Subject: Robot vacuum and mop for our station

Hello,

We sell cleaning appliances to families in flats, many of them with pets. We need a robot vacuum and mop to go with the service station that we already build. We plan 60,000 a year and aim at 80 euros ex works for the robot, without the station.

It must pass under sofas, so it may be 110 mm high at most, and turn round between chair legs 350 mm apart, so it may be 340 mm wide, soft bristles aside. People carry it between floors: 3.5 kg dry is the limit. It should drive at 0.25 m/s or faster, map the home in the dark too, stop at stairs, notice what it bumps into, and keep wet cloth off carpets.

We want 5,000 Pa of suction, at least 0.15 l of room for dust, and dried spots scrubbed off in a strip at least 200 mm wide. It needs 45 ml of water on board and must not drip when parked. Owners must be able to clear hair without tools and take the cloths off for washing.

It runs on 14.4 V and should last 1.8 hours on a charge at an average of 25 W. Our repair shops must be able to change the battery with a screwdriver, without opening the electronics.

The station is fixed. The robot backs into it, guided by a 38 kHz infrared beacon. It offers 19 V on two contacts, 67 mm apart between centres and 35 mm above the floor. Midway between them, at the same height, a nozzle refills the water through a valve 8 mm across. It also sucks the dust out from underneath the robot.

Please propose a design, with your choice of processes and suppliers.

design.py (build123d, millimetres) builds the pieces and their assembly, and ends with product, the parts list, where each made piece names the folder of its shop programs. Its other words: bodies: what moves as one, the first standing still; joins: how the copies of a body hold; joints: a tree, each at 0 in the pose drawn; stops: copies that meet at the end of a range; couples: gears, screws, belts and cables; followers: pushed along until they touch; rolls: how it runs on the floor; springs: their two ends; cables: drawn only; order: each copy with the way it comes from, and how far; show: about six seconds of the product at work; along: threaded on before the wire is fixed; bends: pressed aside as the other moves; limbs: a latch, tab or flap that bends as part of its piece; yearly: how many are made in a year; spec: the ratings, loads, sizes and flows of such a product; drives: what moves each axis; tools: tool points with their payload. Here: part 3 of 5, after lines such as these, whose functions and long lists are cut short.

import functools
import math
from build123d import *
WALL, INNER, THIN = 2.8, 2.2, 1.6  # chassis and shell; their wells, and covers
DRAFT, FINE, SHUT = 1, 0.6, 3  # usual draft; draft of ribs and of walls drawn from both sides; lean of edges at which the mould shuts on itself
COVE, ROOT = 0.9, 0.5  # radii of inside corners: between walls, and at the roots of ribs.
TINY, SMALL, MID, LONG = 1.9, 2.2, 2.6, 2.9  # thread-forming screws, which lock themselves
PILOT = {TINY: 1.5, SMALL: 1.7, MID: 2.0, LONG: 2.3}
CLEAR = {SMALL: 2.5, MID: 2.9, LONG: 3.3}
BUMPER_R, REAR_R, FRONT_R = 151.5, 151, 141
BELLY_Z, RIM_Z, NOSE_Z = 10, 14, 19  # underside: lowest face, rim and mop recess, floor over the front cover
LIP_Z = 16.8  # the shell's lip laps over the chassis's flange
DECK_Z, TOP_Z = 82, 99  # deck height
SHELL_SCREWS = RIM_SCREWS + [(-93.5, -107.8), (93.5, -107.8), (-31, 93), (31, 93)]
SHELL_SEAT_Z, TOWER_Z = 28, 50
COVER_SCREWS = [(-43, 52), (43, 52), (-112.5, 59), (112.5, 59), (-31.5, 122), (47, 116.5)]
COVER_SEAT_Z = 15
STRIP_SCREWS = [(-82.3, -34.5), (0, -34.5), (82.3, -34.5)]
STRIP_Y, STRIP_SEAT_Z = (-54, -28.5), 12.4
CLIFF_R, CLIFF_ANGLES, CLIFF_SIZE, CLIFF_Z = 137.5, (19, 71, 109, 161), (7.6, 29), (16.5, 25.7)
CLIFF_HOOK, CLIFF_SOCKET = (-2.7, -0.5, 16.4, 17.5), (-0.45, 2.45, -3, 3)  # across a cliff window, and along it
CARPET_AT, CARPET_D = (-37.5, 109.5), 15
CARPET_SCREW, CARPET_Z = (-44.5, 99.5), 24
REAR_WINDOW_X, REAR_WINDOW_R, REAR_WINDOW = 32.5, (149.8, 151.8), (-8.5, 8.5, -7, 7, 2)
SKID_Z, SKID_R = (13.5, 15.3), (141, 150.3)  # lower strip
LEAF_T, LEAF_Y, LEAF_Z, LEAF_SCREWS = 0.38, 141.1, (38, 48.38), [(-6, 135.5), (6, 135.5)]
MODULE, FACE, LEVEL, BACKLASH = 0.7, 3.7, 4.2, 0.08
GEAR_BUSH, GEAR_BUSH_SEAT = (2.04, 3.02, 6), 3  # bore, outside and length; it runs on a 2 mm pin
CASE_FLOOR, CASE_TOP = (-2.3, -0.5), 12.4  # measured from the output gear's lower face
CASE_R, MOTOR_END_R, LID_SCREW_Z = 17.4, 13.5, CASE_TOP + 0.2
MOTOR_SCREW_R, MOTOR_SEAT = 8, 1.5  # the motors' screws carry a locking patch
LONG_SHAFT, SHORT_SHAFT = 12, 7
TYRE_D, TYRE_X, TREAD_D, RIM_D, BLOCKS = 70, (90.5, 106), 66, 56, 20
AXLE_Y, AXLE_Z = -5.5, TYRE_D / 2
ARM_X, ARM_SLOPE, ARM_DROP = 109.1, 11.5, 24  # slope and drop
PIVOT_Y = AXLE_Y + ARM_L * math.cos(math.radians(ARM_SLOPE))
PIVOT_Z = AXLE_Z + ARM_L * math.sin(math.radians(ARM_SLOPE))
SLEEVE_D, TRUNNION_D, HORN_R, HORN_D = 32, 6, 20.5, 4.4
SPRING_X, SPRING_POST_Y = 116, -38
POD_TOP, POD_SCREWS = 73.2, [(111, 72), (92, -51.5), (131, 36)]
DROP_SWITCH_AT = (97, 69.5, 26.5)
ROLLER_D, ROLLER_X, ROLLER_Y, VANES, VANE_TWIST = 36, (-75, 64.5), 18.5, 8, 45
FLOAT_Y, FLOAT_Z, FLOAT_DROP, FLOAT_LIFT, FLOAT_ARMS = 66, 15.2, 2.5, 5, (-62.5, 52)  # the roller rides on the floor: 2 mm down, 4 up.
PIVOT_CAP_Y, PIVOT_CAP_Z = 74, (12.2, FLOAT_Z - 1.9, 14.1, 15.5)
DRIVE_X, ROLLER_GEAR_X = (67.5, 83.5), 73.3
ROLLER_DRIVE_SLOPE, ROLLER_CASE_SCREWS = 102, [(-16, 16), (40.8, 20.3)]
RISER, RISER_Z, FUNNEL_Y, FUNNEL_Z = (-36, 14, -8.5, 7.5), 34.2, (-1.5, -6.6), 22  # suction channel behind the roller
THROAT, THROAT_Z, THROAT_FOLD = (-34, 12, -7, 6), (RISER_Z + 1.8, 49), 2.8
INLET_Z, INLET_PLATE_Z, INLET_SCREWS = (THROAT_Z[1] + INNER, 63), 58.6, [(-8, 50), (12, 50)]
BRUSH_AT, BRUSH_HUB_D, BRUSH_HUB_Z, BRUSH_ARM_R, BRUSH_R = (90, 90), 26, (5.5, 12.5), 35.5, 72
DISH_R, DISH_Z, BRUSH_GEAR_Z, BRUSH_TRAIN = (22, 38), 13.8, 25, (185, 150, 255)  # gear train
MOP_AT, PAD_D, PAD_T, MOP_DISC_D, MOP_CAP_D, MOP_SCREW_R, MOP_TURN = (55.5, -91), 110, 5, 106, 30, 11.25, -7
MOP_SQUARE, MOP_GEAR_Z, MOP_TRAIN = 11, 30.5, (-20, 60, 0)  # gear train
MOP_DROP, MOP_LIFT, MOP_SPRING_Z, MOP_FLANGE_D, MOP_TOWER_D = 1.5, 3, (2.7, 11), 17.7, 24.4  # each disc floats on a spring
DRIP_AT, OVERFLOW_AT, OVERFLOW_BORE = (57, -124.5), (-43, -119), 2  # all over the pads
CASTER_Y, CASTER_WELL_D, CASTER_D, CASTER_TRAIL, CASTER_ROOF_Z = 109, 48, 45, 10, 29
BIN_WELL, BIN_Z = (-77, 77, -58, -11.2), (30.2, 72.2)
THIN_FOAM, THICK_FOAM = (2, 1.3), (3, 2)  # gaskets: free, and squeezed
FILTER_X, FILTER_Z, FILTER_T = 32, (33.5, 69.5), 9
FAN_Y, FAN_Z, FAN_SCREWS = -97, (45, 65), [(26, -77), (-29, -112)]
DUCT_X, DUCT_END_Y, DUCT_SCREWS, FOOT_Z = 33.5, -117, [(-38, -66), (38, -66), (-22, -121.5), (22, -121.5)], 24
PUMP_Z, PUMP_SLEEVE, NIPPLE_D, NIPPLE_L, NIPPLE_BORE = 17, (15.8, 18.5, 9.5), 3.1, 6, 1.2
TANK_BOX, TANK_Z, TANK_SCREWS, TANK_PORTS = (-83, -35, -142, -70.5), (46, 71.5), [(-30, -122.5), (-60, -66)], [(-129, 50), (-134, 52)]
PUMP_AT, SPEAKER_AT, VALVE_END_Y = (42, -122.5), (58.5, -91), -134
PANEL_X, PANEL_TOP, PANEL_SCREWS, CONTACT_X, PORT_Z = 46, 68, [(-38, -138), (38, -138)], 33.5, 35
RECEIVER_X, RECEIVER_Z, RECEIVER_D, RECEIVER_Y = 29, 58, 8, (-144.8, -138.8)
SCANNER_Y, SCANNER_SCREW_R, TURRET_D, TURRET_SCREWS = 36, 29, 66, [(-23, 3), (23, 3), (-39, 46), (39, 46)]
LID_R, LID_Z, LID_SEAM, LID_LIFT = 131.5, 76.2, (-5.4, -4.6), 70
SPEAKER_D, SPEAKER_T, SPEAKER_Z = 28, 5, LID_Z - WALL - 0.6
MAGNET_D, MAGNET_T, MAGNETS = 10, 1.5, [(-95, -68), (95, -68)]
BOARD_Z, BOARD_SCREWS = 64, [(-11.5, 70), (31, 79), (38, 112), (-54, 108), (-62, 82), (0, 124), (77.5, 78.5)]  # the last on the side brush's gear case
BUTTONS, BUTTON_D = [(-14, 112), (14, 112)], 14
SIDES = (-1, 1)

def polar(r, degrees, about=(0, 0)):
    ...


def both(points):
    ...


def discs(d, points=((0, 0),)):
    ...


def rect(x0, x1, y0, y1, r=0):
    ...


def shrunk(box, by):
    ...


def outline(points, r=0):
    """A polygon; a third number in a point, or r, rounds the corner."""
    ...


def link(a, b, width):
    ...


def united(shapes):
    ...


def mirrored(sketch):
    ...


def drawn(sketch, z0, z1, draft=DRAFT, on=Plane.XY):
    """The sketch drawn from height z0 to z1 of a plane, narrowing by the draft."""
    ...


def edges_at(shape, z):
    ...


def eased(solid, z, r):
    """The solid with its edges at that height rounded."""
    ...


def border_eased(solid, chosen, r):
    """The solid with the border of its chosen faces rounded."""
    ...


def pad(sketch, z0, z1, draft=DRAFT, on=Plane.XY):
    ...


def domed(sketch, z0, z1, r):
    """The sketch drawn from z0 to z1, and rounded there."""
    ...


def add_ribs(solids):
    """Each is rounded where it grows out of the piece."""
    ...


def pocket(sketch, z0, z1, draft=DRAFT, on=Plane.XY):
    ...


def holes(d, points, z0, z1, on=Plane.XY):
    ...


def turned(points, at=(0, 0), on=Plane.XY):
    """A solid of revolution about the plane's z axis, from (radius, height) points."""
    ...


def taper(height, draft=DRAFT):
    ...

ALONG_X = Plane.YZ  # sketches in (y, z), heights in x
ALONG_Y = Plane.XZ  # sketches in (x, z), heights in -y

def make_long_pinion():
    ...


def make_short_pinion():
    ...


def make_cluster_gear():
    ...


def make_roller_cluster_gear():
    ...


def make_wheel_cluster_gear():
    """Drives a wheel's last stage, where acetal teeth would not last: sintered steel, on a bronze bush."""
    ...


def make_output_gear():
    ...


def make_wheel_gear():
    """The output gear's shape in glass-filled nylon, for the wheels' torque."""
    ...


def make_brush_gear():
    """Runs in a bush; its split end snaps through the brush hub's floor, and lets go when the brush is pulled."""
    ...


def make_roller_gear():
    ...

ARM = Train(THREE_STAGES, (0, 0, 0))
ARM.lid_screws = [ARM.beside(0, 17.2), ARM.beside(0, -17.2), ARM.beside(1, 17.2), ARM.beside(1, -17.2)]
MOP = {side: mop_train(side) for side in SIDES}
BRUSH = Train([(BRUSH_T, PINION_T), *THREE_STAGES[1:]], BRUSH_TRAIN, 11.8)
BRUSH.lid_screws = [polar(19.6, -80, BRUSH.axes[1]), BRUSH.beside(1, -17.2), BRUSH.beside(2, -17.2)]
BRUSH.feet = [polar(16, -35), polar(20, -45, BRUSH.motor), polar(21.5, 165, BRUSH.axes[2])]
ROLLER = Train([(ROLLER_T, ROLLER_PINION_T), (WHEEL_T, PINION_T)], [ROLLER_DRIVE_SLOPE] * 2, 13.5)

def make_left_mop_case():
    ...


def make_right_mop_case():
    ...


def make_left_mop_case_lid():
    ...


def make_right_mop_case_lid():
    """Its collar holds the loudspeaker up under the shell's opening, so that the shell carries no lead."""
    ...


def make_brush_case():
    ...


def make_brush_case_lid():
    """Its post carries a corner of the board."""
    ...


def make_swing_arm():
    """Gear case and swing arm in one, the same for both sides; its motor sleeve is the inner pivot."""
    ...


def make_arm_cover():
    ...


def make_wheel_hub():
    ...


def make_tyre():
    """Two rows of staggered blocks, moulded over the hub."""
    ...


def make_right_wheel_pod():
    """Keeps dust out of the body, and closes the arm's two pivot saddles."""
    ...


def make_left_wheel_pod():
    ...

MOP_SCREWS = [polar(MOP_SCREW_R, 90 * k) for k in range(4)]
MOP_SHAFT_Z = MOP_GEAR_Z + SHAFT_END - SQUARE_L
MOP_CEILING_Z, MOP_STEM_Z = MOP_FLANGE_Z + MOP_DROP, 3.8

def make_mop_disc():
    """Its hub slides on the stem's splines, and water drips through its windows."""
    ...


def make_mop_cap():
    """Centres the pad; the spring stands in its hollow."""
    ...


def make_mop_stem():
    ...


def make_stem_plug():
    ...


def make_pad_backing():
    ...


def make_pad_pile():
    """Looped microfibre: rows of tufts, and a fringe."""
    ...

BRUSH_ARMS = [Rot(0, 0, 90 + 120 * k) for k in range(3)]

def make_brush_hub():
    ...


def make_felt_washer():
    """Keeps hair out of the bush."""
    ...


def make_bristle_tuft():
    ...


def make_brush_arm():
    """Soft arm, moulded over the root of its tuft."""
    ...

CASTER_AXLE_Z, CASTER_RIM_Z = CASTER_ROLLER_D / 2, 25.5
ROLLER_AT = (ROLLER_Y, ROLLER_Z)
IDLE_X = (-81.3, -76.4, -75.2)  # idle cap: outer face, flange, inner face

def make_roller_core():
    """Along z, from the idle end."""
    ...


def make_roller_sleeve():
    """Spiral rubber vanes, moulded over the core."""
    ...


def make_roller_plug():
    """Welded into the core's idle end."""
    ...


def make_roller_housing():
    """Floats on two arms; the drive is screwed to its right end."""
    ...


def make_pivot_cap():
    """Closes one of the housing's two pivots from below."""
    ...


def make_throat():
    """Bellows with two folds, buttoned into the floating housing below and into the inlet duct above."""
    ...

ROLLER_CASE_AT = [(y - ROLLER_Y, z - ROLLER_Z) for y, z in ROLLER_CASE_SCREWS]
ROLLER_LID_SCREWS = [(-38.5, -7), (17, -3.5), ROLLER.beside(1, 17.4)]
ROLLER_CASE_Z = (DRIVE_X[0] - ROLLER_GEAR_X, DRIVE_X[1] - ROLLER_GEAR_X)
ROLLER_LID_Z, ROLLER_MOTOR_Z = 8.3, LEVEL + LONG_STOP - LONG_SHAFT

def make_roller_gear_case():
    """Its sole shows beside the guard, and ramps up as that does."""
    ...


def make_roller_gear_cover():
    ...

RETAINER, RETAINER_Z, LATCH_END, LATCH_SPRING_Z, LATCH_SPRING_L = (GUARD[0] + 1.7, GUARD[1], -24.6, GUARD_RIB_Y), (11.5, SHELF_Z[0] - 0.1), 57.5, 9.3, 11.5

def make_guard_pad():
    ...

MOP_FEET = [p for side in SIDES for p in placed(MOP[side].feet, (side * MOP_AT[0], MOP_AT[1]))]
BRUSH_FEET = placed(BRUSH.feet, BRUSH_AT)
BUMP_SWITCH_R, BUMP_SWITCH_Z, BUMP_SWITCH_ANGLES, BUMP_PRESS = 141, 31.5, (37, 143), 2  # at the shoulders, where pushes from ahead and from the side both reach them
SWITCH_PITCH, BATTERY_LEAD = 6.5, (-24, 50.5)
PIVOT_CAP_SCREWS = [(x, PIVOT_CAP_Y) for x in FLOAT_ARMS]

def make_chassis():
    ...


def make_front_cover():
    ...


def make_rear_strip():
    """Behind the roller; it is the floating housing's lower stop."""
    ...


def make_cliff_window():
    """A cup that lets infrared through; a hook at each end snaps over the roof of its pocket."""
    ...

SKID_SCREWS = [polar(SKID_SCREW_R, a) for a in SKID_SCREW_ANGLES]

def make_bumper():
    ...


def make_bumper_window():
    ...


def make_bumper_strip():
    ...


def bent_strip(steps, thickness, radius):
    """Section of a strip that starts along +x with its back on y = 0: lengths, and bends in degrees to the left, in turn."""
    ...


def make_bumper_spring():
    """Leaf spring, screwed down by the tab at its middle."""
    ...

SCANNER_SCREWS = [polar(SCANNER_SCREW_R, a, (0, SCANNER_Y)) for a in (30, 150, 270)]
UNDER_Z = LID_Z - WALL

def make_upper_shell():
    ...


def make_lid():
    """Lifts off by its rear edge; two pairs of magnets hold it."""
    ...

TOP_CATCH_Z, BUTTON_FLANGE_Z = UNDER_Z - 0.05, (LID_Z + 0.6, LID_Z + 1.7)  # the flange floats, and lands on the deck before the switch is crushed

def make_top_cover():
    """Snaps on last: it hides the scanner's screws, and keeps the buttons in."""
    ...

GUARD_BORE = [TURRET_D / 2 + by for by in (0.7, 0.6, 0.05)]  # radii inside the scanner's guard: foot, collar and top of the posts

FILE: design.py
def make_scanner_guard():
    """A cap on four posts."""
    r, at, flange, collar = TURRET_D / 2, (0, SCANNER_Y), LID_Z + THIN, DECK_Z + 0.8
    posts = turned([(r - 1.5, TOP_Z - 6), (GUARD_BORE[2], TOP_Z - 6), (GUARD_BORE[1], collar), (r + 3.3, collar), (r + 3, TOP_Z - 4.5), (r - 1.5, TOP_Z - 1.5)], at)
    with BuildPart() as part:
        pad(united([link(p, at, 7) for p in TURRET_SCREWS]), LID_Z, flange, 0)
        pad(discs(2 * r + 7, [at]), LID_Z, collar)
        add(turned([(0, LID_Z), (GUARD_BORE[0], LID_Z), (GUARD_BORE[1], collar), (0, collar)], at), mode=Mode.SUBTRACT)
        add(turned([(0, TOP_Z), (r - 0.2, TOP_Z, 3), (r, TOP_Z - 6), (r - 1.8, TOP_Z - 6), (r - 1.9, TOP_Z - 2, 1.2), (0, TOP_Z - 2)], at))
        for k in range(4):
            add(posts & drawn(Pos(at) * Rot(0, 0, 45 + 90 * k) * rect(0, 40, -2.3, 2.3), collar, TOP_Z)[0])
        holes(CLEAR[SMALL], TURRET_SCREWS, LID_Z, flange)
    return part.part


BUTTON_Z = BOARD_Z + 1.6 + 5  # top of the tactile switch


def make_button():
    """Dropped into the deck, which guides its skirt."""
    r, (low, high) = BUTTON_D / 2, BUTTON_FLANGE_Z
    outside = [(r - 0.05, DECK_Z + 0.3, 0.6), (r + 0.05, high), (r + 1.5, high), (r + 1.5, low), (r + 0.05, low), (r, UNDER_Z + 0.7), (r - 0.4, UNDER_Z)]
    with BuildPart() as part:
        add(turned([(0, DECK_Z + 0.4), *outside, (r - 1.2, UNDER_Z), (r - 1.4, DECK_Z - 1.1), (1.1, DECK_Z - 1.1), (0.95, BUTTON_Z), (0, BUTTON_Z)]))
    return part.part


# ---------------------------------------------------------------- dust bin and air path
BIN_WALL, BIN_LID_Z = 1.7, BIN_Z[1] + THIN_FOAM[1]
BIN_LID_TOP = BIN_LID_Z + 1.8
BIN_BOX = (-72.5, 72.5, BIN_WELL[2] + 1.5, BIN_WELL[3] - 0.12, 6)
FILTER_Y = BIN_BOX[2] + BIN_WALL + THICK_FOAM[1]
CATCH_Y, CATCH_Z = (-41, -27), 60
FILTER_WINDOW = (-FILTER_X + 4, FILTER_X - 4, FILTER_Z[0] + 3, FILTER_Z[1] - 3, 2)
FILTER_GASKET = (-FILTER_X, FILTER_X, FILTER_Z[0] - 1, FILTER_Z[1] + 1, 3)
INLET = (RISER[0] + 0.5, RISER[1] - 0.5, INLET_Z[0] + 0.3, INLET_Z[1], 2)  # high in the bin's front wall
INLET_GASKET, FLAP, FLAP_T = shrunk(INLET, -3), shrunk(INLET, 0.5), 0.5  # the flap passes through the inlet
FAN_GASKET_D, BATTERY_PAD = (27, 42), (-30, 30, -9, 9, 2)


BIN_GASKET = shrunk(BIN_BOX, 0.1), shrunk(BIN_BOX, 3.1)


def bin_box(inset):
    return rect(*shrunk(BIN_BOX, inset))


def bin_body(by):
    """The bin's outside (by = 0) or a face inside it."""
    floor = BIN_Z[0] + by
    return eased(drawn(bin_box(by), BIN_Z[1], floor)[0], floor, BIN_WALL + COVE - by)


def filter_front(z):
    """The filter leans with the bin's back wall."""
    return FILTER_Y + FILTER_T + taper(BIN_Z[1] - z)


def bin_windows():
    """The air's way, in the front wall and in the back wall."""
    back, front = BIN_BOX[2:4]
    return drawn(rect(*INLET), -front - 1, -front + 3, 0, ALONG_Y), drawn(rect(*FILTER_WINDOW), -back + 1, -back - 3, 0, ALONG_Y)


def bin_front(by):
    """A plane like ALONG_Y that leans with the bin's front, so far ahead of it."""
    return Plane(Pos(0, BIN_BOX[3] + by, BIN_Z[1]) * Rot(-DRAFT, 0, 0) * Pos(0, 0, -BIN_Z[1]) * ALONG_Y.location)


def make_dust_bin():
    (z0, z1), (end, back) = BIN_Z, BIN_BOX[1:3]
    foot = filter_front(FILTER_Z[0])
    wedge = outline([(foot - 0.05, z0 + 1), (foot, FILTER_Z[0] + 1), (foot + 1.2, FILTER_Z[0] + 4.5), (foot + 2.2, FILTER_Z[0] + 4.5), (foot + 2.3, z0 + 1)])
    with BuildPart() as part:
        add(bin_body(0))  # its rounded toe leads it past the inlet's gasket
        pad(rect(-end - 1.2, end + 1.2, CATCH_Y[0] - 1, CATCH_Y[1] + 1), z1, CATCH_Z)  # the lid's catches hook under these
        add(bin_body(BIN_WALL), mode=Mode.SUBTRACT)
        add_ribs([guide & bin_body(BIN_WALL / 2) for guide in drawn(mirrored(rect(FILTER_X + 0.2, FILTER_X + 2.3, back, foot - 2)), z0 + 1, FILTER_Z[1], 0.5)])  # guide the filter
        add_ribs(drawn(rect(-FILTER_X + 2, FILTER_X - 2, FILTER_Y + 2, FILTER_Y + 3.6), z0 + 1, FILTER_Z[0] + 0.1, 0))
        for side in SIDES:
            pad(wedge, side * (FILTER_X - 3.5), side * (FILTER_X - 1.5), 0, ALONG_X)  # presses its foot on the gasket
        for windows in bin_windows():
            add(windows, mode=Mode.SUBTRACT)
    return part.part


def make_inlet_flap():
    """Glued by its top edge inside the bin: the air lifts it, the station's suction swings it outward, and it falls shut when either stops."""
    with BuildPart() as part:
        pad(rect(*FLAP) + rect(FLAP[0] + 2, FLAP[1] - 2, FLAP[3] - 1, INLET_Z[1] + 5), 0, FLAP_T, 0, bin_front(-BIN_WALL))
    return part.part


def inlet_room(by=0):
    """The inside of the inlet duct, or a face further out; the roof slopes, to turn the air toward the bin."""
    (x0, x1, _, front), (z0, z1) = RISER, INLET_Z
    slope = outline([(front + by + 1, z1 - 4.5 + by * 0.4), (front + by + 1, z1 + by + 1), (front - 4.5 + by * 0.4, z1 + by + 1)])
    if by:
        room = united([drawn(rect(x0 - by, x1 + by, -12, front + by, 1.5), INLET_PLATE_Z, end)[0] for end in (z0 - by, z1 + by)])
        return room - drawn(slope, -50, 50, 0, ALONG_X)
    room = drawn(rect(x0, x1, z0, z1 + 0.1), 12, -front, 0, ALONG_Y)[0] & drawn(rect(x0, x1, z0 - 0.2, z1 + 0.1), 12, -front, 0.5, ALONG_Y)[0]
    room = (room - drawn(slope, -50, 50, 0, ALONG_X)).solid()
    return room.fillet(COVE, room.edges().filter_by(lambda edge: edge.center().Y > -11))

def make_inlet_duct():
    """Elbow from the throat to the bin; its arm is screwed on the battery's well."""
    (x0, y), (x1, _), z = *INLET_SCREWS, INLET_PLATE_Z
    arm = outline([(RISER[0] + 6, 8), (RISER[1], 8), (x1 + 4.6, 20), (x1 + 4.6, y + 4.6, 4.5), (x0 - 4.6, y + 4.6, 4.5), (x0 - 4.6, 26)])
    with BuildPart() as part:
        add(inlet_room(INNER))
        pad(arm, z, z + 2, 0)
        pad(united([rect(x - 0.7, x + 0.7, 8, y) for x in (x0, x1)]) + discs(9, INLET_SCREWS), z, z - 3)
        fillet(edges_at(part.part, z).filter_by(Axis.Y).filter_by(lambda edge: min(abs(edge.center().X - x) for x in (x0, x1)) < 1), ROOT)
        pocket(discs(6.2, INLET_SCREWS), z - 3, z)  # sit on the two posts
        holes(CLEAR[MID], INLET_SCREWS, z, z + 2)
        add(inlet_room(), mode=Mode.SUBTRACT)
        pocket(rect(-60, 60, 40, 80), 0, 10, 0, bin_front(THICK_FOAM[1]))
        pocket(rect(*THROAT, 2), THROAT_Z[1], INLET_Z[0] + 1, 0)
    return part.part


def across_catches(profile):
    return [solid & drawn(rect(-90, 90, *CATCH_Y), BIN_LID_TOP, 50, SHUT)[0] for solid in drawn(mirrored(outline(profile)), 0, 60, 0, ALONG_Y)]


def catch_windows():
    end = BIN_BOX[1]
    return across_catches([(end - 0.65, BIN_LID_TOP), (end + 1.5, BIN_LID_TOP), (end + 1.3, CATCH_Z - 0.05), (end + 0.16, CATCH_Z - 0.05)])


def bin_grip(by):
    return rect(-20.6 + by, 20.6 - by, -39.6 + by, -18.4 - by, 5.6 - by)


def make_bin_lid():
    """Two catches squeeze its gasket on the bin's rim; two hollows take the fingers."""
    z0, z1, (end, back, front, corner) = BIN_LID_Z, BIN_LID_TOP, BIN_BOX[1:]
    top = filter_front(FILTER_Z[1])
    wedge = outline([(top - 0.07, z0 + 0.1), (top + 0.02, z0 - 5), (top + 1.2, z0 - 9), (top + 2.1, z0 - 9), (top + 2.25, z0 + 0.1)])
    catch = [(end + 1.45, z0 + 0.1), (end + 1.3, CATCH_Z - 0.05), (end + 0.2, CATCH_Z - 0.05), (end + 0.2, CATCH_Z - 0.6), (end + 1.9, CATCH_Z - 3.5), (end + 2.8, CATCH_Z - 3.5), (end + 3, z0 + 0.1)]
    pegs = both([polar(corner + 1.3, 30, (end - corner, front - corner)), polar(corner + 1.3, -30, (end - corner, back + corner))])
    with BuildPart() as part:
        pad(rect(BIN_WELL[0] + 0.7, BIN_WELL[1] - 0.7, back - 0.5, front - 0.08, corner), z0, z1)
        pad(wedge, -end + 3.7, end - 3.7, 0, ALONG_X)  # presses the filter's top on its gasket, and stiffens the lid
        pad(rect(-end + 5, end - 5, front - 5.3, front - 3.6), z0, z0 - 9)
        pad(rect(-FILTER_X + 3, FILTER_X - 3, FILTER_Y + 3, FILTER_Y + 4.5), z0, FILTER_Z[1] + 0.3)
        add(eased(drawn(bin_grip(0), z0, z0 - 9, 3)[0], z0 - 9, COVE + THIN))
        underside = part.faces().filter_by(Plane.XY).filter_by_position(Axis.Z, z0 - 0.01, z0 + 0.01)[0]
        fillet([edge for root in underside.inner_wires() for edge in root.edges()], ROOT)
        pad(discs(2.4, pegs), z0, z0 - 4)
        add([eased(hollow, z0 - 7.4, COVE) for hollow in drawn(bin_grip(THIN) - rect(-0.8, 0.8, -50, 0), z1, z0 - 7.4, 3)], mode=Mode.SUBTRACT)
        add(across_catches(catch))
        add(catch_windows(), mode=Mode.SUBTRACT)
    return part.part


def gasket(outside, inside, foam):
    with BuildPart() as part:
        pad(rect(*outside) - rect(*inside), 0, foam[0], 0)
    return part.part


def make_bin_gasket():
    return gasket(*BIN_GASKET, THIN_FOAM)


def make_inlet_gasket():
    return gasket(INLET_GASKET, INLET, THICK_FOAM)


def make_filter_gasket():
    return gasket(FILTER_GASKET, FILTER_WINDOW, THICK_FOAM)


DUCT_Z, DUCT_FRONT_Y = (RIM_Z + WALL + THIN_FOAM[1], FAN_Z[0] - THICK_FOAM[1], 72), BIN_WELL[2] + 0.45
DUCT_GASKET = [shrunk((-DUCT_X, DUCT_X, DUCT_END_Y, DUCT_FRONT_Y, 4), by) for by in (-0.3, 2.9)]


def duct_body(by):
    z0, low, high = DUCT_Z
    x, back, r = DUCT_X - by, -68 + by, 2 - 0.6 * by
    side = outline([(-130, 0), (-40, 0), (-40, high - by), (back, high - by, r + 0.3), (back - taper(high - low), low - by, COVE + by), (-130, low - by)])
    body = drawn(rect(-x, x, DUCT_END_Y + by, DUCT_FRONT_Y - by, 3 - by / 2), z0 - by, high + 1)[0] & drawn(side, -50, 50, 0, ALONG_X)[0]
    return border_eased(body, lambda face: face.bounding_box().min.Z > FOOT_Z, r)


def duct_ears():
    return united([link(p, (p[0] * 0.6, p[1]), 7) for p in DUCT_SCREWS[:2]] + [link(p, (p[0], -110), 7) for p in DUCT_SCREWS[2:]])


def duct_grille():
    slots = united([rect(x - 5.8, x + 5.8, *FILTER_WINDOW[2:4], 1.5) for x in (-20.4, -6.8, 6.8, 20.4)])
    return drawn(slots, -DUCT_FRONT_Y - 1, -DUCT_FRONT_Y + 3.5, 0, ALONG_Y)


def make_fan_duct():
    """Sealed on the chassis floor; leads from the filter to the fan's inlet."""
    low = DUCT_Z[1]
    with BuildPart() as part:
        add(duct_body(0))  # its rounded top leads the bin's gasket in
        pad(duct_ears(), FOOT_Z, FOOT_Z + 2, 0)
        pad(discs(5.4, FAN_SCREWS), low - 1, FAN_Z[0], 0)
        add(duct_body(1.8), mode=Mode.SUBTRACT)
        pad(discs(5.6, FAN_SCREWS), low - 1, low - 5.5)
        holes(26, [(0, FAN_Y)], low - 2, low)
        holes(PILOT[MID], FAN_SCREWS, low - 6, FAN_Z[0])
        holes(CLEAR[MID], DUCT_SCREWS, FOOT_Z, FOOT_Z + 2)
        add(duct_grille(), mode=Mode.SUBTRACT)
    return part.part


def make_duct_gasket():
    return gasket(*DUCT_GASKET, THIN_FOAM)


def make_fan_gasket():
    with BuildPart() as part:
        pad(discs(FAN_GASKET_D[1]) - discs(FAN_GASKET_D[0]), 0, THICK_FOAM[0], 0)
    return part.part


def make_battery_pad():
    with BuildPart() as part:
        pad(rect(*BATTERY_PAD), 0, 4, 0)
    return part.part


# ---------------------------------------------------------------- water tank and rear panel
def tank_plan(inset):
    x0, x1, y0, y1 = TANK_BOX
    return outline([(x0 + inset, y1 - inset), (x1 - inset, y1 - inset), (x1 - inset, y0 + 1.25 * inset), (-60 + inset / 2, y0 + 9 + inset), (x0 + inset, y0 + 24 + inset * 0.6)], 4 - inset)


def tank_ears():
    """The two ears, and the room over them."""
    (x0, y0), (x1, y1) = TANK_SCREWS
    return drawn(link((x0, y0), (x0 - 7, y0), 7.1) + link((x1, y1), (x1, y1 - 7), 7.1), *TANK_Z, -SHUT)


def make_water_tank():
    (z0, z1), side = TANK_Z, TANK_BOX[1]
    backing = drawn(tank_plan(-0.4), z0, z1, FINE)[0] + drawn(tank_plan(-12), z0, z0 + 2, 0)[0]  # over the ears the wall leans the other way
    with BuildPart() as part:
        add(domed(tank_plan(0), z1, z0, 2))
        add([ear & backing for ear in tank_ears()])
        pad(discs(NIPPLE_D + 0.2, TANK_PORTS), side - 1.5, side + NIPPLE_L, DRAFT, ALONG_X)  # to the pump, and from the refill valve
        add(domed(tank_plan(THIN), z1, z0 + THIN, COVE), mode=Mode.SUBTRACT)
        add(turned([(0, z0 + 1), (4, z0 + 1), (4, z0 + THIN), (2.8, z0 + THIN, COVE), (2.55, z1 - 2), (0, z1 - 2)], OVERFLOW_AT))  # standpipe: it vents the tank, and lets an overfill run off onto the pad
        pad(discs(OVERFLOW_BORE + 2.1, [OVERFLOW_AT]), z0, z0 - NIPPLE_L)
        pocket(discs(OVERFLOW_BORE + 0.6, [OVERFLOW_AT]), z1 - 2, z0 + 0.8, FINE)
        holes(OVERFLOW_BORE, [OVERFLOW_AT], z0 - NIPPLE_L, z0 + 1)
        holes(NIPPLE_BORE, TANK_PORTS, side - 3, side + NIPPLE_L, ALONG_X)
        holes(CLEAR[MID], TANK_SCREWS, z0, z0 + 2)
    return part.part


def make_tank_lid():
    z = TANK_Z[1]
    with BuildPart() as part:
        pad(tank_plan(0), z, z + THIN, 0)
        pad(tank_plan(THIN + 0.05) - tank_plan(THIN + 1.2), z, z - 1.5, 0)  # locates it for welding
    return part.part


def make_pump_sleeve():
    """Squeezed between the pump and its socket."""
    bore, outside, length = PUMP_SLEEVE
    with BuildPart() as part:
        pad(discs(outside) - discs(bore), 0, length, 0)
    return part.part


CONTACT_W, CONTACT_H, CONTACT_T, CONTACT_GRIP, CONTACT_TAB, CONTACT_R = 14, 9, 0.46, 3.4, 2, 0.5
CONTACT_ANGLE = math.degrees(math.asin(CONTACT_X / REAR_R))
CONTACT_SEAT_R = REAR_R - 0.1
EXHAUST = (-4, 20, FAN_Z[0] + 1.5, FAN_Z[1] - 1.5)
RECEIVERS = both([(RECEIVER_X, RECEIVER_Z)])


def facing_back(angle, z):
    """A plane through the robot's axis that faces the rear wall, so many degrees to the right."""
    return Plane((0, 0, z), x_dir=(*polar(1, angle), 0), z_dir=(*polar(1, angle - 90), 0))


REAR_WINDOWS = [facing_back(side * math.degrees(math.asin(REAR_WINDOW_X / REAR_R)), RECEIVER_Z) for side in SIDES]


def panel_ring(by0, by1):
    r0, r1, lean = REAR_R - by0, REAR_R - by1, taper(PANEL_TOP + 3 - RIM_Z, 0.75)
    return turned([(r0, RIM_Z), (r1, RIM_Z), (r1 - lean, PANEL_TOP + 3), (r0 - lean, PANEL_TOP + 3)])


def make_rear_panel():
    """Charging contacts, docking receivers, refill port and exhaust grille."""
    x0, x1, z0, z1 = EXHAUST
    lean = taper(PANEL_TOP - RIM_Z, FINE)
    face = outline([(-PANEL_X, RIM_Z), (PANEL_X, RIM_Z), (PANEL_X - lean, PANEL_TOP), (lean - PANEL_X, PANEL_TOP)])
    inner = turned([(0, 0), (REAR_R - 1.5, 0), (REAR_R - 1.5, 80), (0, 80)])
    with BuildPart() as part:
        add(panel_ring(0, WALL) & drawn(face, 130, 160, 0, ALONG_Y)[0])
        add(panel_ring(WALL / 2, 5) & drawn(discs(2 * REAR_R), 0, LIP_Z, 0)[0], mode=Mode.SUBTRACT)
        add([s & inner for s in drawn(united([rect(x - 5, x + 5, FOOT_Z, FOOT_Z + 2) for x, _ in PANEL_SCREWS]), 150, 134, 0.5, ALONG_Y)])
        add([s & inner for s in drawn(rect(x0 - 1.7, x1 + 1.7, z0 - 1.7, z1 + 1.7, 2) + discs(11.4, [(0, PORT_Z), *RECEIVERS]), 150, 140.3, 0.5, ALONG_Y)])
        holes(CLEAR[MID], PANEL_SCREWS, FOOT_Z - 1, FOOT_Z + 3)
        add(drawn(rect(x0, x1, z0, z1, 0.5), 140, 151, 0.5, ALONG_Y)[0] - panel_ring(-3, WALL), mode=Mode.SUBTRACT)
        pocket(united([rect(x - 1.3, x + 1.3, z0 + 0.5, z1 - 0.5, 1.2) for x in range(x0 + 2, x1, 4)]), 141, 160, 0, ALONG_Y)
        holes(7.95, [(0, PORT_Z)], 135, 160, ALONG_Y)
        pocket(discs(8.3, [(0, PORT_Z)]), 140, 147.5, DRAFT, ALONG_Y)
        pocket(discs(RECEIVER_D + 0.15, RECEIVERS), 140, -RECEIVER_Y[0], 0.5, ALONG_Y)
        holes(RECEIVER_D - 1, RECEIVERS, 140, 160, ALONG_Y)
        for side, window in zip(SIDES, REAR_WINDOWS):
            pocket(rect(*shrunk(REAR_WINDOW, -0.1)), *REAR_WINDOW_R, -15, window)
            on = facing_back(side * CONTACT_ANGLE, PORT_Z)
            pad(rect(-CONTACT_W / 2 - 1, CONTACT_W / 2 + 1, -CONTACT_H / 2 - 1.5, CONTACT_H / 2 + 1.5, 1), CONTACT_SEAT_R - CONTACT_GRIP, CONTACT_SEAT_R, 0, on)
            pocket(united([rect(side * CONTACT_X - 7.6, side * CONTACT_X + 7.6, PORT_Z + s * (CONTACT_H / 2 - CONTACT_T - 0.6), PORT_Z + s * (CONTACT_H / 2 - 0.03)) for s in SIDES]), 135, 160, 0, ALONG_Y)
    return part.part


def make_rear_window():
    """Dark sheet that lets infrared through."""
    with BuildPart() as part:
        pad(rect(*REAR_WINDOW), 0, REAR_WINDOW_R[1] - REAR_WINDOW_R[0], 0)
    return part.part


def make_charging_contact():
    """A channel along x, its back on z = 0; its legs are folded over behind the panel."""
    half = bent_strip([CONTACT_H / 2 - CONTACT_R - CONTACT_T, 90, CONTACT_GRIP - 2 * CONTACT_R, 90, CONTACT_TAB], CONTACT_T, CONTACT_R)
    with BuildPart() as part:
        pad(mirrored(half), -CONTACT_W / 2, CONTACT_W / 2, 0, ALONG_X)
    return part.part


BOARD_X, BOARD_Y = (-78, 82), 66
BOARD_EDGE = [(BOARD_X[0], BOARD_Y), (BOARD_X[1], BOARD_Y), (BOARD_X[1], 104), (42, 126), (20, 132), (-20, 132), (-48, 126.5), (BOARD_X[0], 107)]
# Series of sockets: pitch, depth, height, from the end pin to the side, and how far the plug stands out
PLUG_OUT, BATTERY_PLUG_OUT = 1.5, 7.7
SERIES = {"PH": (2, 7.6, 4.8, 1.95, PLUG_OUT), "EH": (2.5, 8.2, 4.2, 2.5, PLUG_OUT), "PicoBlade": (1.25, 5.5, 3.5, 1.5, PLUG_OUT), "Micro-Fit": (3, 9.9, 5.6, 3.3, BATTERY_PLUG_OUT)}
# Kinds of sockets, by series and poles. Only like units share a kind, with one pin-out, so that no swapped lead does harm
KINDS = {
    "Two-pole": ("PH", 2), "Three-pole": ("PH", 3), "Four-pole": ("PH", 4), "Five-pole": ("PH", 5), "Six-pole": ("PH", 6), "Eight-pole": ("PH", 8),
    "Roller": ("EH", 2), "Fan": ("EH", 4), "Speaker": ("PicoBlade", 2), "Carpet": ("PicoBlade", 4), "Battery": ("Micro-Fit", 3),
}
# Sockets, one for each unit that is fitted by itself: the middle of the mouth, the way it faces, its kind
REAR_SOCKETS = {
    "fan": (-70, "Fan"), "left mop": (-59, "Two-pole"), "left wheel": (-48, "Six-pole"), "battery": (-33.5, "Battery"), "scanner": (-20.5, "Four-pole"), "speaker": (14.5, "Speaker"),
    "pump": (22, "Three-pole"), "right mop": (30, "Two-pole"), "side brush": (37, "Two-pole"), "right wheel": (48, "Six-pole"), "roller": (61, "Roller"), "dock": (73, "Five-pole"),
}
SOCKETS = {
    **{name: (x, BOARD_Y, -90, kind) for name, (x, kind) in REAR_SOCKETS.items()},
    "right sensors": (BOARD_X[1], 92, 0, "Eight-pole"), "left sensors": (BOARD_X[0], 84.5, 180, "Eight-pole"), "carpet": (BOARD_X[0], 100, 180, "Carpet"),
}


def make_main_board():
    with BuildPart() as part:
        pad(outline(BOARD_EDGE) - discs(2.9, BOARD_SCREWS) - discs(8.4, SHELL_SCREWS[-2:]), 0, 1.6, 0)
        holes(3, [(SOCKETS["battery"][0], BOARD_Y + 4.6)], 0, 1.6)  # for the battery socket's peg
    return part.part


# ---------------------------------------------------------------- springs
def coil(outer, wire, length):
    with BuildPart() as part:
        pad(discs(outer) - discs(outer - 2 * wire), 0, length, 0)
    return part.part


SPRING_ENDS = ((SPRING_POST_Y + 0.5, PIVOT_Z + HORN_R), polar(HORN_R, 90 + ARM_SLOPE, (PIVOT_Y, PIVOT_Z)))
WHEEL_SPRING = {"wire": 0.9, "outer": 7, "active_coils": 42, "free_length": 53, "fitted_length": round(math.dist(*SPRING_ENDS) - HORN_D / 2 - 0.2, 1), "ends": "hooks"}
LATCH_SPRING = {"wire": 0.35, "outer": 4, "active_coils": 7, "free_length": 15, "fitted_length": LATCH_SPRING_L, "ends": "closed"}
MOP_SPRING = {"wire": 0.8, "outer": 15.1, "active_coils": 2, "free_length": 10.9, "fitted_length": round(MOP_SPRING_Z[1] - MOP_SPRING_Z[0], 1), "ends": "closed"}  # with the disc's weight, 2 N on each pad


def make_mop_spring():
    return coil(MOP_SPRING["outer"], MOP_SPRING["wire"], MOP_SPRING["fitted_length"])


def make_wheel_spring():
    return coil(WHEEL_SPRING["outer"], WHEEL_SPRING["wire"], WHEEL_SPRING["fitted_length"])


def make_latch_spring():
    return coil(LATCH_SPRING["outer"], LATCH_SPRING["wire"], LATCH_SPRING["fitted_length"])


# ---------------------------------------------------------------- bought parts
def pan_screw(d, length, head, height, point):
    r = head / 2
    with BuildPart() as part:
        add(turned([(0, -length), (0.1 * d if point > 1 else 0.38 * d, -length), (d / 2, point - length), (d / 2, 0), (r, 0), (r, 0.55 * height), (0.66 * r, height), (0, height)]))
        w, reach = 0.07 * head, 0.27 * head
        pocket(rect(-reach, reach, -w, w) + rect(-w, w, -reach, reach), height, 0.35 * height, 0)
    return part.part


def make_tiny_screw():
    return pan_screw(TINY, 10, 3.6, 1.58, 1.52)


def make_small_screw():
    return pan_screw(SMALL, 6.5, 4.2, 1.83, 1.76)


def make_mid_screw():
    return pan_screw(MID, 8, 4.9, 2.16, 2.08)


def make_long_screw():
    return pan_screw(LONG, 32, 5.5, 2.41, 2.32)


def make_motor_screw():
    return pan_screw(2.5, 4, 5, 2.1, 0.3)


def dowel(d, length):
    with BuildPart() as part:
        Cylinder(d / 2, length, align=(Align.CENTER, Align.CENTER, Align.MIN))
        chamfer(part.edges().filter_by(GeomType.CIRCLE), d / 10)
    return part.part


def wafer(d, height):
    with BuildPart() as part:
        pad(discs(d), 0, height, 0)
    return part.part


def ring(bore, outside, width):
    with BuildPart() as part:
        pad(discs(outside) - discs(bore), 0, width, 0)
    return part.part


def can_motor(d, length, boss, boss_h, shaft_d, encoder=False):
    with BuildPart() as part:
        add(turned([(0, boss_h), (boss / 2, boss_h), (boss / 2, 0), (d / 2, 0, 0.9), (d / 2, 4 - length), (d / 2 - 0.5, 4 - length), (d / 2 - 0.5, -length), (4, -length), (4, -length - 2), (0, -length - 2)]))
        pad(mirrored(rect(d * 0.33 - 0.2, d * 0.33 + 0.2, -1.4, 1.4)), -length, -length - 3.5, 0)  # terminals
        if encoder:
            pad(discs(d - 3), -length - 2.5, -length - 3.7, 0)  # Hall sensor's board
            pad(discs(14), -length - 3.7, -length - 7.5, 0)  # cap over the magnet disc
        holes(shaft_d + 0.04, [(0, 0)], -4, boss_h)
        holes(2.5, both([(MOTOR_SCREW_R, 0)]), -3, 0)
    return part.part


def motor_shaft(d, length):
    with BuildPart() as part:
        pad(discs(d), -3.9, length - 0.2, 0)
        pad(discs(d), length - 0.2, length, 45)
    return part.part


SWITCH_T, SWITCH_HINGE, SWITCH_SWING = 5.8, (-5.4, 5.3), 10.5


def make_switch_case():
    with BuildPart() as part:
        pad(rect(-6.4, 6.4, -1.5, 5, 0.4) - discs(2, both([(SWITCH_PITCH / 2, 0)])), 0, SWITCH_T, 0)
        pad(united([rect(x - 0.25, x + 0.25, -5, -1.5) for x in (-5.08, 0, 5.08)]), 2.3, 3.5, 0)
        holes(1.3, [SWITCH_HINGE], 1.2, 4.6)
    return part.part


def make_switch_lever():
    with BuildPart() as part:
        pad(Pos(SWITCH_HINGE) * Rot(0, 0, 12.5) * (discs(1.2) + rect(0, 10.8, -0.15, 0.15)), 1.3, 4.5, 0)
    return part.part


def make_tact_body():
    with BuildPart() as part:
        pad(rect(-3, 3, -3, 3), 0, 3.5, 0)
        pad(united([rect(-4.5, 4.5, y - 0.35, y + 0.35) for y in (-2.25, 2.25)]), 0, 0.3, 0)
        holes(3.6, [(0, 0)], 1.75, 3.5)
    return part.part


def make_tact_plunger():
    with BuildPart() as part:
        pad(discs(3.5), 2, 5, 0)
    return part.part


def socket(kind):
    """A side-entry socket with its keyed plug in it; the mouth is at the origin, and faces +x."""
    series, poles = KINDS[kind]
    pitch, depth, height, end, out = SERIES[series]
    half = pitch * (poles - 1) / 2 + end
    with BuildPart() as part:
        pad(rect(-depth, 0, -half, half), 0, height, 0)
        pad(rect(0, out, 0.2 - half, half - 0.2), 0.5, height - 0.3, 0)
        pocket(rect(-2.5, 0, 1.6 - half, half - 1.6), height - 0.6, height, 0)
    return part.part


CLIFF_PLUG_Z = CLIFF_Z[1] + 5


def make_cliff_sensor():
    depth, length = CLIFF_SIZE
    with BuildPart() as part:
        pad(rect(1.2 - depth / 2, depth / 2 - 1.2, 1.2 - length / 2, length / 2 - 1.2, 0.4), CLIFF_Z[1] - 2.4, CLIFF_Z[1] - 1.2, 0)
        pad(discs(4.2, [(0, -6), (0, 6)]), CLIFF_Z[1] - 2.4, CLIFF_Z[0] + 1.2, 0)  # emitter and receiver
        pad(rect(*CLIFF_SOCKET), CLIFF_Z[1] - 1.2, CLIFF_PLUG_Z, 0)  # JST SH socket, reached from above through the pocket's roof, with its plug
    return part.part


def make_carpet_sensor():
    with BuildPart() as part:
        pad(discs(14.6, [CARPET_AT]), 13, CARPET_Z, 0)
        pad(discs(17, [CARPET_AT]) + link(CARPET_SCREW, CARPET_AT, 5.4), CARPET_Z, CARPET_Z + 1.5, 0)
        holes(CLEAR[SMALL], [CARPET_SCREW], CARPET_Z, CARPET_Z + 1.5)
    return part.part


CELL_D, PACK_L = 18.6, 69


def make_battery():
    with BuildPart() as part:
        pad(rect(-CELL_D, CELL_D, 0, 2 * CELL_D, CELL_D / 2), -PACK_L / 2, PACK_L / 2, 0, ALONG_X)
    return part.part


MESH_T = 0.3


def make_filter():
    (z0, z1), face = FILTER_Z, FILTER_Y + FILTER_T - MESH_T
    with BuildPart() as part:
        pad(rect(-FILTER_X, FILTER_X, z0, z1), -face, -FILTER_Y, 0, ALONG_Y)
        pleats = [outline([(x - 1.5, face + 0.1), (x + 1.5, face + 0.1), (x, FILTER_Y + 1.5)]) for x in range(-26, 27, 4)]
        pleats += [outline([(x - 1.5, FILTER_Y - 0.1), (x + 1.5, FILTER_Y - 0.1), (x, face - 1.5)]) for x in range(-24, 25, 4)]
        pocket(united(pleats), z0 + 2, z1 - 2, 0)
    return part.part


def make_filter_mesh():
    """Keeps hair and grit out of the pleats."""
    face = FILTER_Y + FILTER_T
    with BuildPart() as part:
        pad(rect(-FILTER_X, FILTER_X, *FILTER_Z), -face, MESH_T - face, 0, ALONG_Y)
    return part.part


def make_fan_housing():
    (z0, z1), (x0, x1, e0, e1), at = FAN_Z, EXHAUST, (0, FAN_Y)
    with BuildPart() as part:
        pad(discs(56, [at]) + rect(x0 - 1, x1, -140, FAN_Y), z0, z1, 0)
        pad(united([link(p, at, 7) for p in FAN_SCREWS]), z0, z0 + 2, 0)
        pad(discs(32, [at]), z1, z1 + 5, 0)  # motor and driver
        pocket(discs(53, [at]) + rect(x0 + 0.5, x1 - 1.5, -141, FAN_Y), e0, e1, 0)
        holes(26, [at], z0, e0)
        holes(3.05, [at], e1, z1 + 4)
        holes(CLEAR[MID], FAN_SCREWS, z0, z0 + 2)
    return part.part


def make_fan_impeller():
    _, _, z0, z1 = EXHAUST
    with BuildPart() as part:
        pad(discs(46), z1 - 2, z1 - 0.5, 0)
        pad(united([link(polar(12, 40 * k), polar(22, 40 * k + 35), 1) for k in range(9)]), z1 - 2, z0 + 0.8, 0)
        pad(discs(3), z1 - 2, FAN_Z[1] + 3.9, 0)
    return part.part


SCANNER_PLUG = (-20.5, SCANNER_Y, 71)


def make_scanner_base():
    at = (0, SCANNER_Y)
    with BuildPart() as part:
        add(turned([(0, 64), (24, 64), (25, 65), (25, DECK_Z + 2), (0, DECK_Z + 2)], at))
        pocket(Pos(SCANNER_PLUG[:2]) * rect(-6, 3, -5.5, 5.5), 64, SCANNER_PLUG[2], 0)  # its socket looks down from this notch
        pad(united([link(p, at, 6) for p in SCANNER_SCREWS]), LID_Z, LID_Z + THIN, 0)
        holes(12.1, [at], 70, DECK_Z + 2)
        holes(CLEAR[SMALL], SCANNER_SCREWS, LID_Z, LID_Z + 2)
    return part.part


def make_scanner_head():
    with BuildPart() as part:
        add(turned([(0, 70.1), (6, 70.1), (6, DECK_Z + 2.5), (23, DECK_Z + 2.5), (23, TOP_Z - 3, 1.5), (0, TOP_Z - 3)]))
        holes(6, [(-6, 89), (6, 89)], -24, -19, ALONG_Y)  # laser and receiver
    return part.part


PUMP_PORTS = [polar(6, a, PUMP_AT) for a in (165, 260, 335)]  # to the right pad, from the tank, to the left pad


def make_pump():
    with BuildPart() as part:
        add(turned([(0, PUMP_Z), (8, PUMP_Z), (8, 40), (11, 40), (11, 50), (0, 50)], PUMP_AT))
        pad(discs(3, PUMP_PORTS), 50, 54, 0)
    return part.part


VALVE_Y = -137


def make_refill_valve():
    with BuildPart() as part:
        pad(discs(8, [(0, PORT_Z)]), REAR_R - 0.5, -VALVE_END_Y, 0, ALONG_Y)
        pad(discs(11, [(0, PORT_Z)]), 140.3, 139.3, 0, ALONG_Y)
        pad(discs(NIPPLE_D, [(VALVE_Y, PORT_Z)]), 0, -8, 0, ALONG_X)
        holes(4, [(0, PORT_Z)], 144, REAR_R, ALONG_Y)
        holes(2, [(0, PORT_Z)], -VALVE_Y - 1, 144, ALONG_Y)
        holes(1.6, [(VALVE_Y, PORT_Z)], 0, -8, ALONG_X)
    return part.part


def make_speaker():
    with BuildPart() as part:
        add(turned([(0, -1.6), (12, -0.6), (12, 0), (SPEAKER_D / 2, 0), (SPEAKER_D / 2, -1.2), (11, -2.6), (6.75, -2.6), (6.75, -SPEAKER_T), (0, -SPEAKER_T)]))
    return part.part


# ---------------------------------------------------------------- places
FLIP = Rot(180, 0, 0)


def down(points, z, frame=Location()):
    """Screws that are driven toward -z of a frame."""
    return [frame * Location((x, y, z)) for x, y in points]


def up(points, z, frame=Location()):
    return [place * FLIP for place in down(points, z, frame)]


def across(x, y, z, side=1, slope=0):
    """A frame whose z points along the robot's x, to that side."""
    return Plane((x, y, z), x_dir=(0, *polar(1, slope)), z_dir=(side, 0, 0)).location


def sockets(kind):
    return [Location((x, y, BOARD_TOP), facing) for x, y, facing, its_kind in SOCKETS.values() if its_kind == kind]


ARMS = [across(side * ARM_X, AXLE_Y, AXLE_Z, side, ARM_SLOPE) for side in SIDES]
WHEELS = [arm * Pos(0, 0, TYRE_X[0] - ARM_X) for arm in ARMS]
WHEEL_MOTORS = [arm * Location((*ARM.motor, CASE_FLOOR[0]), 90) for arm in ARMS]
MOP_CASES = [Location((side * MOP_AT[0], MOP_AT[1], MOP_GEAR_Z)) for side in SIDES]
MOPS = [Location((side * MOP_AT[0], MOP_AT[1], 0), MOP_TURN) for side in SIDES]
BRUSH_CASE, BRUSH_PLACE = Location((*BRUSH_AT, BRUSH_GEAR_Z)), Location((*BRUSH_AT, 0))
ROLLER_CASE, ROLLER_PLACE = across(ROLLER_GEAR_X, *ROLLER_AT), across(0, *ROLLER_AT)
ROLLER_MOTOR = ROLLER_CASE * Location((*ROLLER.motor, ROLLER_MOTOR_Z), ROLLER_DRIVE_SLOPE + 90)
# The five three-stage drives: name, place of the case, train, turn of the output
DRIVES = [("left wheel", ARMS[0], ARM, 0), ("right wheel", ARMS[1], ARM, 0), ("left mop", MOP_CASES[0], MOP[-1], MOP_TURN), ("right mop", MOP_CASES[1], MOP[1], MOP_TURN), ("side brush", BRUSH_CASE, BRUSH, 0)]
GEARS = [[case * place for place in train.gears(turn)] for _, case, train, turn in DRIVES]
ROLLER_GEARS = [ROLLER_CASE * place for place in ROLLER.gears()]
FLAT_MOTORS = [case * Location((*train.motor, CASE_TOP + THIN), train.directions[-1] + 90) * FLIP for _, case, train, _ in DRIVES[2:]]
BEARINGS, MOP_BEARINGS = [[case * Pos(0, 0, z) for case in cases for z in (-5.8, -11.8)] for cases in (ARMS, MOP_CASES)]
BEARINGS.append(ROLLER_CASE * Pos(0, 0, -5.8))
IDLE_BEARING = ROLLER_PLACE * Pos(0, 0, IDLE_X[2] - 3.2)
CLIFFS = [Location((*polar(CLIFF_R, a), 0), a) for a in CLIFF_ANGLES]
SWITCHES = [Location((-DROP_SWITCH_AT[0], DROP_SWITCH_AT[1], DROP_SWITCH_AT[2]), 180), Location((*DROP_SWITCH_AT[:2], DROP_SWITCH_AT[2] + SWITCH_T)) * FLIP]
SWITCHES += [Location((*polar(BUMP_SWITCH_R, BUMP_SWITCH_ANGLES[1]), BUMP_SWITCH_Z + SWITCH_T), BUMP_SWITCH_ANGLES[1] + 90) * FLIP, Location((*polar(BUMP_SWITCH_R, BUMP_SWITCH_ANGLES[0]), BUMP_SWITCH_Z), BUMP_SWITCH_ANGLES[0] - 90)]
SPRING_WAY = Vector(0, SPRING_ENDS[1][0] - SPRING_ENDS[0][0], SPRING_ENDS[1][1] - SPRING_ENDS[0][1]).normalized()
CONTACTS = [Plane((*polar(CONTACT_SEAT_R + CONTACT_T, side * CONTACT_ANGLE - 90), PORT_Z), x_dir=(*polar(1, side * CONTACT_ANGLE), 0), z_dir=(*polar(1, side * CONTACT_ANGLE + 90), 0)).location for side in SIDES]
BOARD_TOP = BOARD_Z + 1.6
BIN_LEAN = Pos(0, BIN_BOX[2], BIN_Z[1]) * Rot(DRAFT, 0, 0) * Pos(0, -BIN_BOX[2], -BIN_Z[1])
CASTER_AXLE = across(0, CASTER_Y - CASTER_TRAIL, CASTER_AXLE_Z)

if __name__ == "__main__":
    small_screw, mid_screw, long_screw, motor_screw = make_small_screw(), make_mid_screw(), make_long_screw(), make_motor_screw()
    swing_arm, arm_cover, wheel_hub, tyre, wheel_spring = make_swing_arm(), make_arm_cover(), make_wheel_hub(), make_tyre(), make_wheel_spring()
    output, cluster_gear, long_pinion, short_pinion, gear_pin = make_output_gear(), make_cluster_gear(), make_long_pinion(), make_short_pinion(), dowel(2, 14)
    wheel_gear, wheel_cluster_gear, inner_ring, outer_ring = make_wheel_gear(), make_wheel_cluster_gear(), ring(8, 10.6, 5), ring(10.7, 16, 5)
    wheel_motor, long_shaft = can_motor(27.7, 37.8, 10, 2, 2.3, encoder=True), motor_shaft(2.3, LONG_SHAFT)
    flat_motor, short_shaft = can_motor(32, 19.5, 6.4, 1.5, 2), motor_shaft(2, SHORT_SHAFT)
    mop_disc, mop_cap, mop_stem, pad_backing, pad_pile = make_mop_disc(), make_mop_cap(), make_mop_stem(), make_pad_backing(), make_pad_pile()
    brush_arm, tuft, guard_pad, latch_spring = make_brush_arm(), make_bristle_tuft(), make_guard_pad(), make_latch_spring()
    cliff_window, cliff_sensor, switch_case, switch_lever = make_cliff_window(), make_cliff_sensor(), make_switch_case(), make_switch_lever()
    button, tact_body, tact_plunger, contact = make_button(), make_tact_body(), make_tact_plunger(), make_charging_contact()
    tiny_screw, filter_gasket, magnet = make_tiny_screw(), make_filter_gasket(), wafer(MAGNET_D, MAGNET_T)
    mop_spring, pivot_cap, rear_window, receiver = make_mop_spring(), make_pivot_cap(), make_rear_window(), wafer(RECEIVER_D, RECEIVER_Y[1] - RECEIVER_Y[0])
    here = Location()
    assembly = Compound(children=[
        here * make_chassis(),  # Chassis-1
        here * make_front_cover(),  # Front cover-1
        here * make_rear_strip(),  # Rear strip-1
        here * make_upper_shell(),  # Upper shell-1
        here * make_lid(),  # Lid-1
        *[at * magnet for at in down(MAGNETS, LID_Z - MAGNET_T) + down(MAGNETS, LID_Z)],  # Magnet
        here * make_top_cover(),  # Top cover-1
        here * make_scanner_guard(),  # Scanner guard-1
        here * make_bumper(),  # Bumper-1
        here * make_bumper_window(),  # Bumper window-1
        here * make_bumper_strip(),  # Bumper strip-1
        here * make_bumper_spring(),  # Bumper spring-1
        *[at * long_screw for at in up(SHELL_SCREWS, SHELL_SEAT_Z)],  # Shell screw
        *[at * small_screw for at in up(COVER_SCREWS, COVER_SEAT_Z) + up(STRIP_SCREWS, STRIP_SEAT_Z)],  # Cover screw

        *[at * small_screw for at in up(SKID_SCREWS, SKID_Z[0])],  # Bumper screw
        *[at * small_screw for at in down(LEAF_SCREWS, LEAF_Z[1])],  # Leaf screw
        *[at * small_screw for at in down(TURRET_SCREWS, LID_Z + THIN)],  # Guard screw
        *[at * swing_arm for at in ARMS],  # Swing arm
        *[at * arm_cover for at in ARMS],  # Arm cover
        *[at * wheel_hub for at in WHEELS],  # Wheel hub
        *[at * tyre for at in WHEELS],  # Tyre
        *[at * Pos(0, 0, 0.6) * FLIP * mid_screw for at in WHEELS],  # Wheel screw
        *[at * wheel_motor for at in WHEEL_MOTORS],  # Wheel motor
        *[at * long_shaft for at in WHEEL_MOTORS],  # Wheel motor shaft
        *[Plane((side * SPRING_X, *SPRING_ENDS[0]), z_dir=SPRING_WAY).location * wheel_spring for side in SIDES],  # Wheel spring
        here * make_left_wheel_pod(),  # Left wheel pod-1
        here * make_right_wheel_pod(),  # Right wheel pod-1
        *[at * mid_screw for at in down(both(POD_SCREWS), PIVOT_Z + 2)],  # Pod screw
        *[gears[0] * wheel_gear for gears in GEARS[:2]],  # Wheel gear
        *[gears[0] * output for gears in GEARS[2:4]],  # Output gear
        GEARS[4][0] * make_brush_gear(),  # Brush gear-1
        *[gears[1] * wheel_cluster_gear for gears in GEARS[:2]],  # Wheel cluster gear
        *[gears[1] * Pos(0, 0, (FACE - LEVEL - GEAR_BUSH[2]) / 2) * ring(*GEAR_BUSH) for gears in GEARS[:2]],  # Gear bush
        *[gears[2] * cluster_gear for gears in GEARS[:2]],  # Cluster gear
        *[at * cluster_gear for gears in GEARS[2:] for at in gears[1:3]],  # Cluster gear
        *[at * long_pinion for at in (GEARS[0][3], GEARS[1][3], ROLLER_GEARS[2])],  # Long pinion
        *[gears[3] * short_pinion for gears in GEARS[2:]],  # Short pinion
        *[case * Pos(*pin, z) * gear_pin for _, case, train, _ in DRIVES for pin, z in zip(train.pins, (-2.1, -0.3))],  # Gear pin
        ROLLER_CASE * Pos(*ROLLER.pins[0], -4.2) * gear_pin,  # Gear pin-11
        *[at * inner_ring for at in BEARINGS],  # Bearing inner ring
        *[at * outer_ring for at in BEARINGS],  # Bearing outer ring
        *[at * inner_ring for at in MOP_BEARINGS],  # Mop bearing inner ring
        *[at * outer_ring for at in MOP_BEARINGS],  # Mop bearing outer ring
        *[at * small_screw for _, case, train, _ in DRIVES for at in down(train.lid_screws, LID_SCREW_Z, case)],  # Case screw
        *[at * small_screw for at in down(ROLLER_LID_SCREWS, ROLLER_LID_Z + THIN, ROLLER_CASE)],  # Case screw
        *[at * motor_screw for arm in ARMS for at in down(ARM.motor_screws, CASE_FLOOR[0] + MOTOR_SEAT, arm)],  # Motor screw
        *[at * motor_screw for _, case, train, _ in DRIVES[2:] for at in up(train.motor_screws, CASE_TOP + THIN - MOTOR_SEAT, case)],  # Motor screw
        *[at * motor_screw for at in down(ROLLER.motor_screws, ROLLER_MOTOR_Z + MOTOR_SEAT, ROLLER_CASE)],  # Motor screw
        MOP_CASES[0] * make_left_mop_case(),  # Left mop case-1
        MOP_CASES[1] * make_right_mop_case(),  # Right mop case-1
        MOP_CASES[0] * make_left_mop_case_lid(),  # Left mop case lid-1
        MOP_CASES[1] * make_right_mop_case_lid(),  # Right mop case lid-1
        BRUSH_CASE * make_brush_case(),  # Brush case-1
        BRUSH_CASE * make_brush_case_lid(),  # Brush case lid-1
        BRUSH_CASE * Pos(0, 0, -10.8) * ring(8.02, 12, 10),  # Brush bush-1
        *[at * flat_motor for at in FLAT_MOTORS],  # Flat motor
        *[at * short_shaft for at in FLAT_MOTORS],  # Flat motor shaft
        *[at * small_screw for at in down(MOP_FEET, MOP_GEAR_Z + CASE_FLOOR[1]) + down(BRUSH_FEET, BRUSH_GEAR_Z + CASE_FLOOR[1])],  # Foot screw
        *[at * mop_disc for at in MOPS],  # Mop disc
        *[at * mop_cap for at in MOPS],  # Mop cap
        *[at * mop_stem for at in MOPS],  # Mop stem
        *[at * Pos(0, 0, MOP_SPRING_Z[0]) * mop_spring for at in MOPS],  # Mop spring
        *[at * Pos(0, 0, PAD_T - 1) * pad_backing for at in MOPS],  # Pad backing
        *[at * pad_pile for at in MOPS],  # Pad pile
        *[at * small_screw for mop in MOPS for at in up(MOP_SCREWS, 3.2, mop)],  # Cap screw
        *[mop * Pos(0, 0, MOP_SHAFT_Z - THIN) * FLIP * mid_screw for mop in MOPS],  # Stem screw
        MOPS[0] * Pos(0, 0, MOP_STEM_Z) * make_stem_plug(),  # Stem plug-1
        BRUSH_PLACE * Pos(0, 0, BRUSH_HUB_Z[1] + 0.1) * make_felt_washer(),  # Felt washer-1
        BRUSH_PLACE * make_brush_hub(),  # Brush hub-1
        *[BRUSH_PLACE * at * brush_arm for at in BRUSH_ARMS],  # Brush arm
        *[BRUSH_PLACE * at * tuft for at in BRUSH_ARMS],  # Bristle tuft
        here * make_roller_housing(),  # Roller housing-1
        *[Pos(x, 0, 0) * pivot_cap for x in FLOAT_ARMS],  # Pivot cap
        *[at * small_screw for at in up(PIVOT_CAP_SCREWS, PIVOT_CAP_Z[2])],  # Pivot screw
        here * make_throat(),  # Throat-1
        here * make_inlet_duct(),  # Inlet duct-1
        bin_front(THICK_FOAM[1]).location * make_inlet_gasket(),  # Inlet gasket-1
        *[at * mid_screw for at in down(INLET_SCREWS, INLET_PLATE_Z + 2)],  # Inlet screw
        ROLLER_CASE * make_roller_gear_case(),  # Roller gear case-1
        ROLLER_CASE * make_roller_gear_cover(),  # Roller gear cover-1
        *[at * mid_screw for at in down(ROLLER_CASE_AT, ROLLER_CASE_Z[0] + 1.8, ROLLER_CASE)],  # Roller case screw
        ROLLER_GEARS[0] * make_roller_gear(),  # Roller gear-1
        ROLLER_GEARS[1] * make_roller_cluster_gear(),  # Roller cluster gear-1
        ROLLER_MOTOR * can_motor(27.7, 37.8, 10, 2, 2.3),  # Roller motor-1
        ROLLER_MOTOR * long_shaft,  # Roller motor shaft-1
        ROLLER_PLACE * make_roller_core(),  # Roller core-1
        ROLLER_PLACE * make_roller_sleeve(),  # Roller sleeve-1
        ROLLER_PLACE * make_roller_plug(),  # Roller plug-1
        ROLLER_PLACE * Pos(0, 0, ROLLER_X[0] - 4.5) * dowel(3, 12),  # Roller pin-1
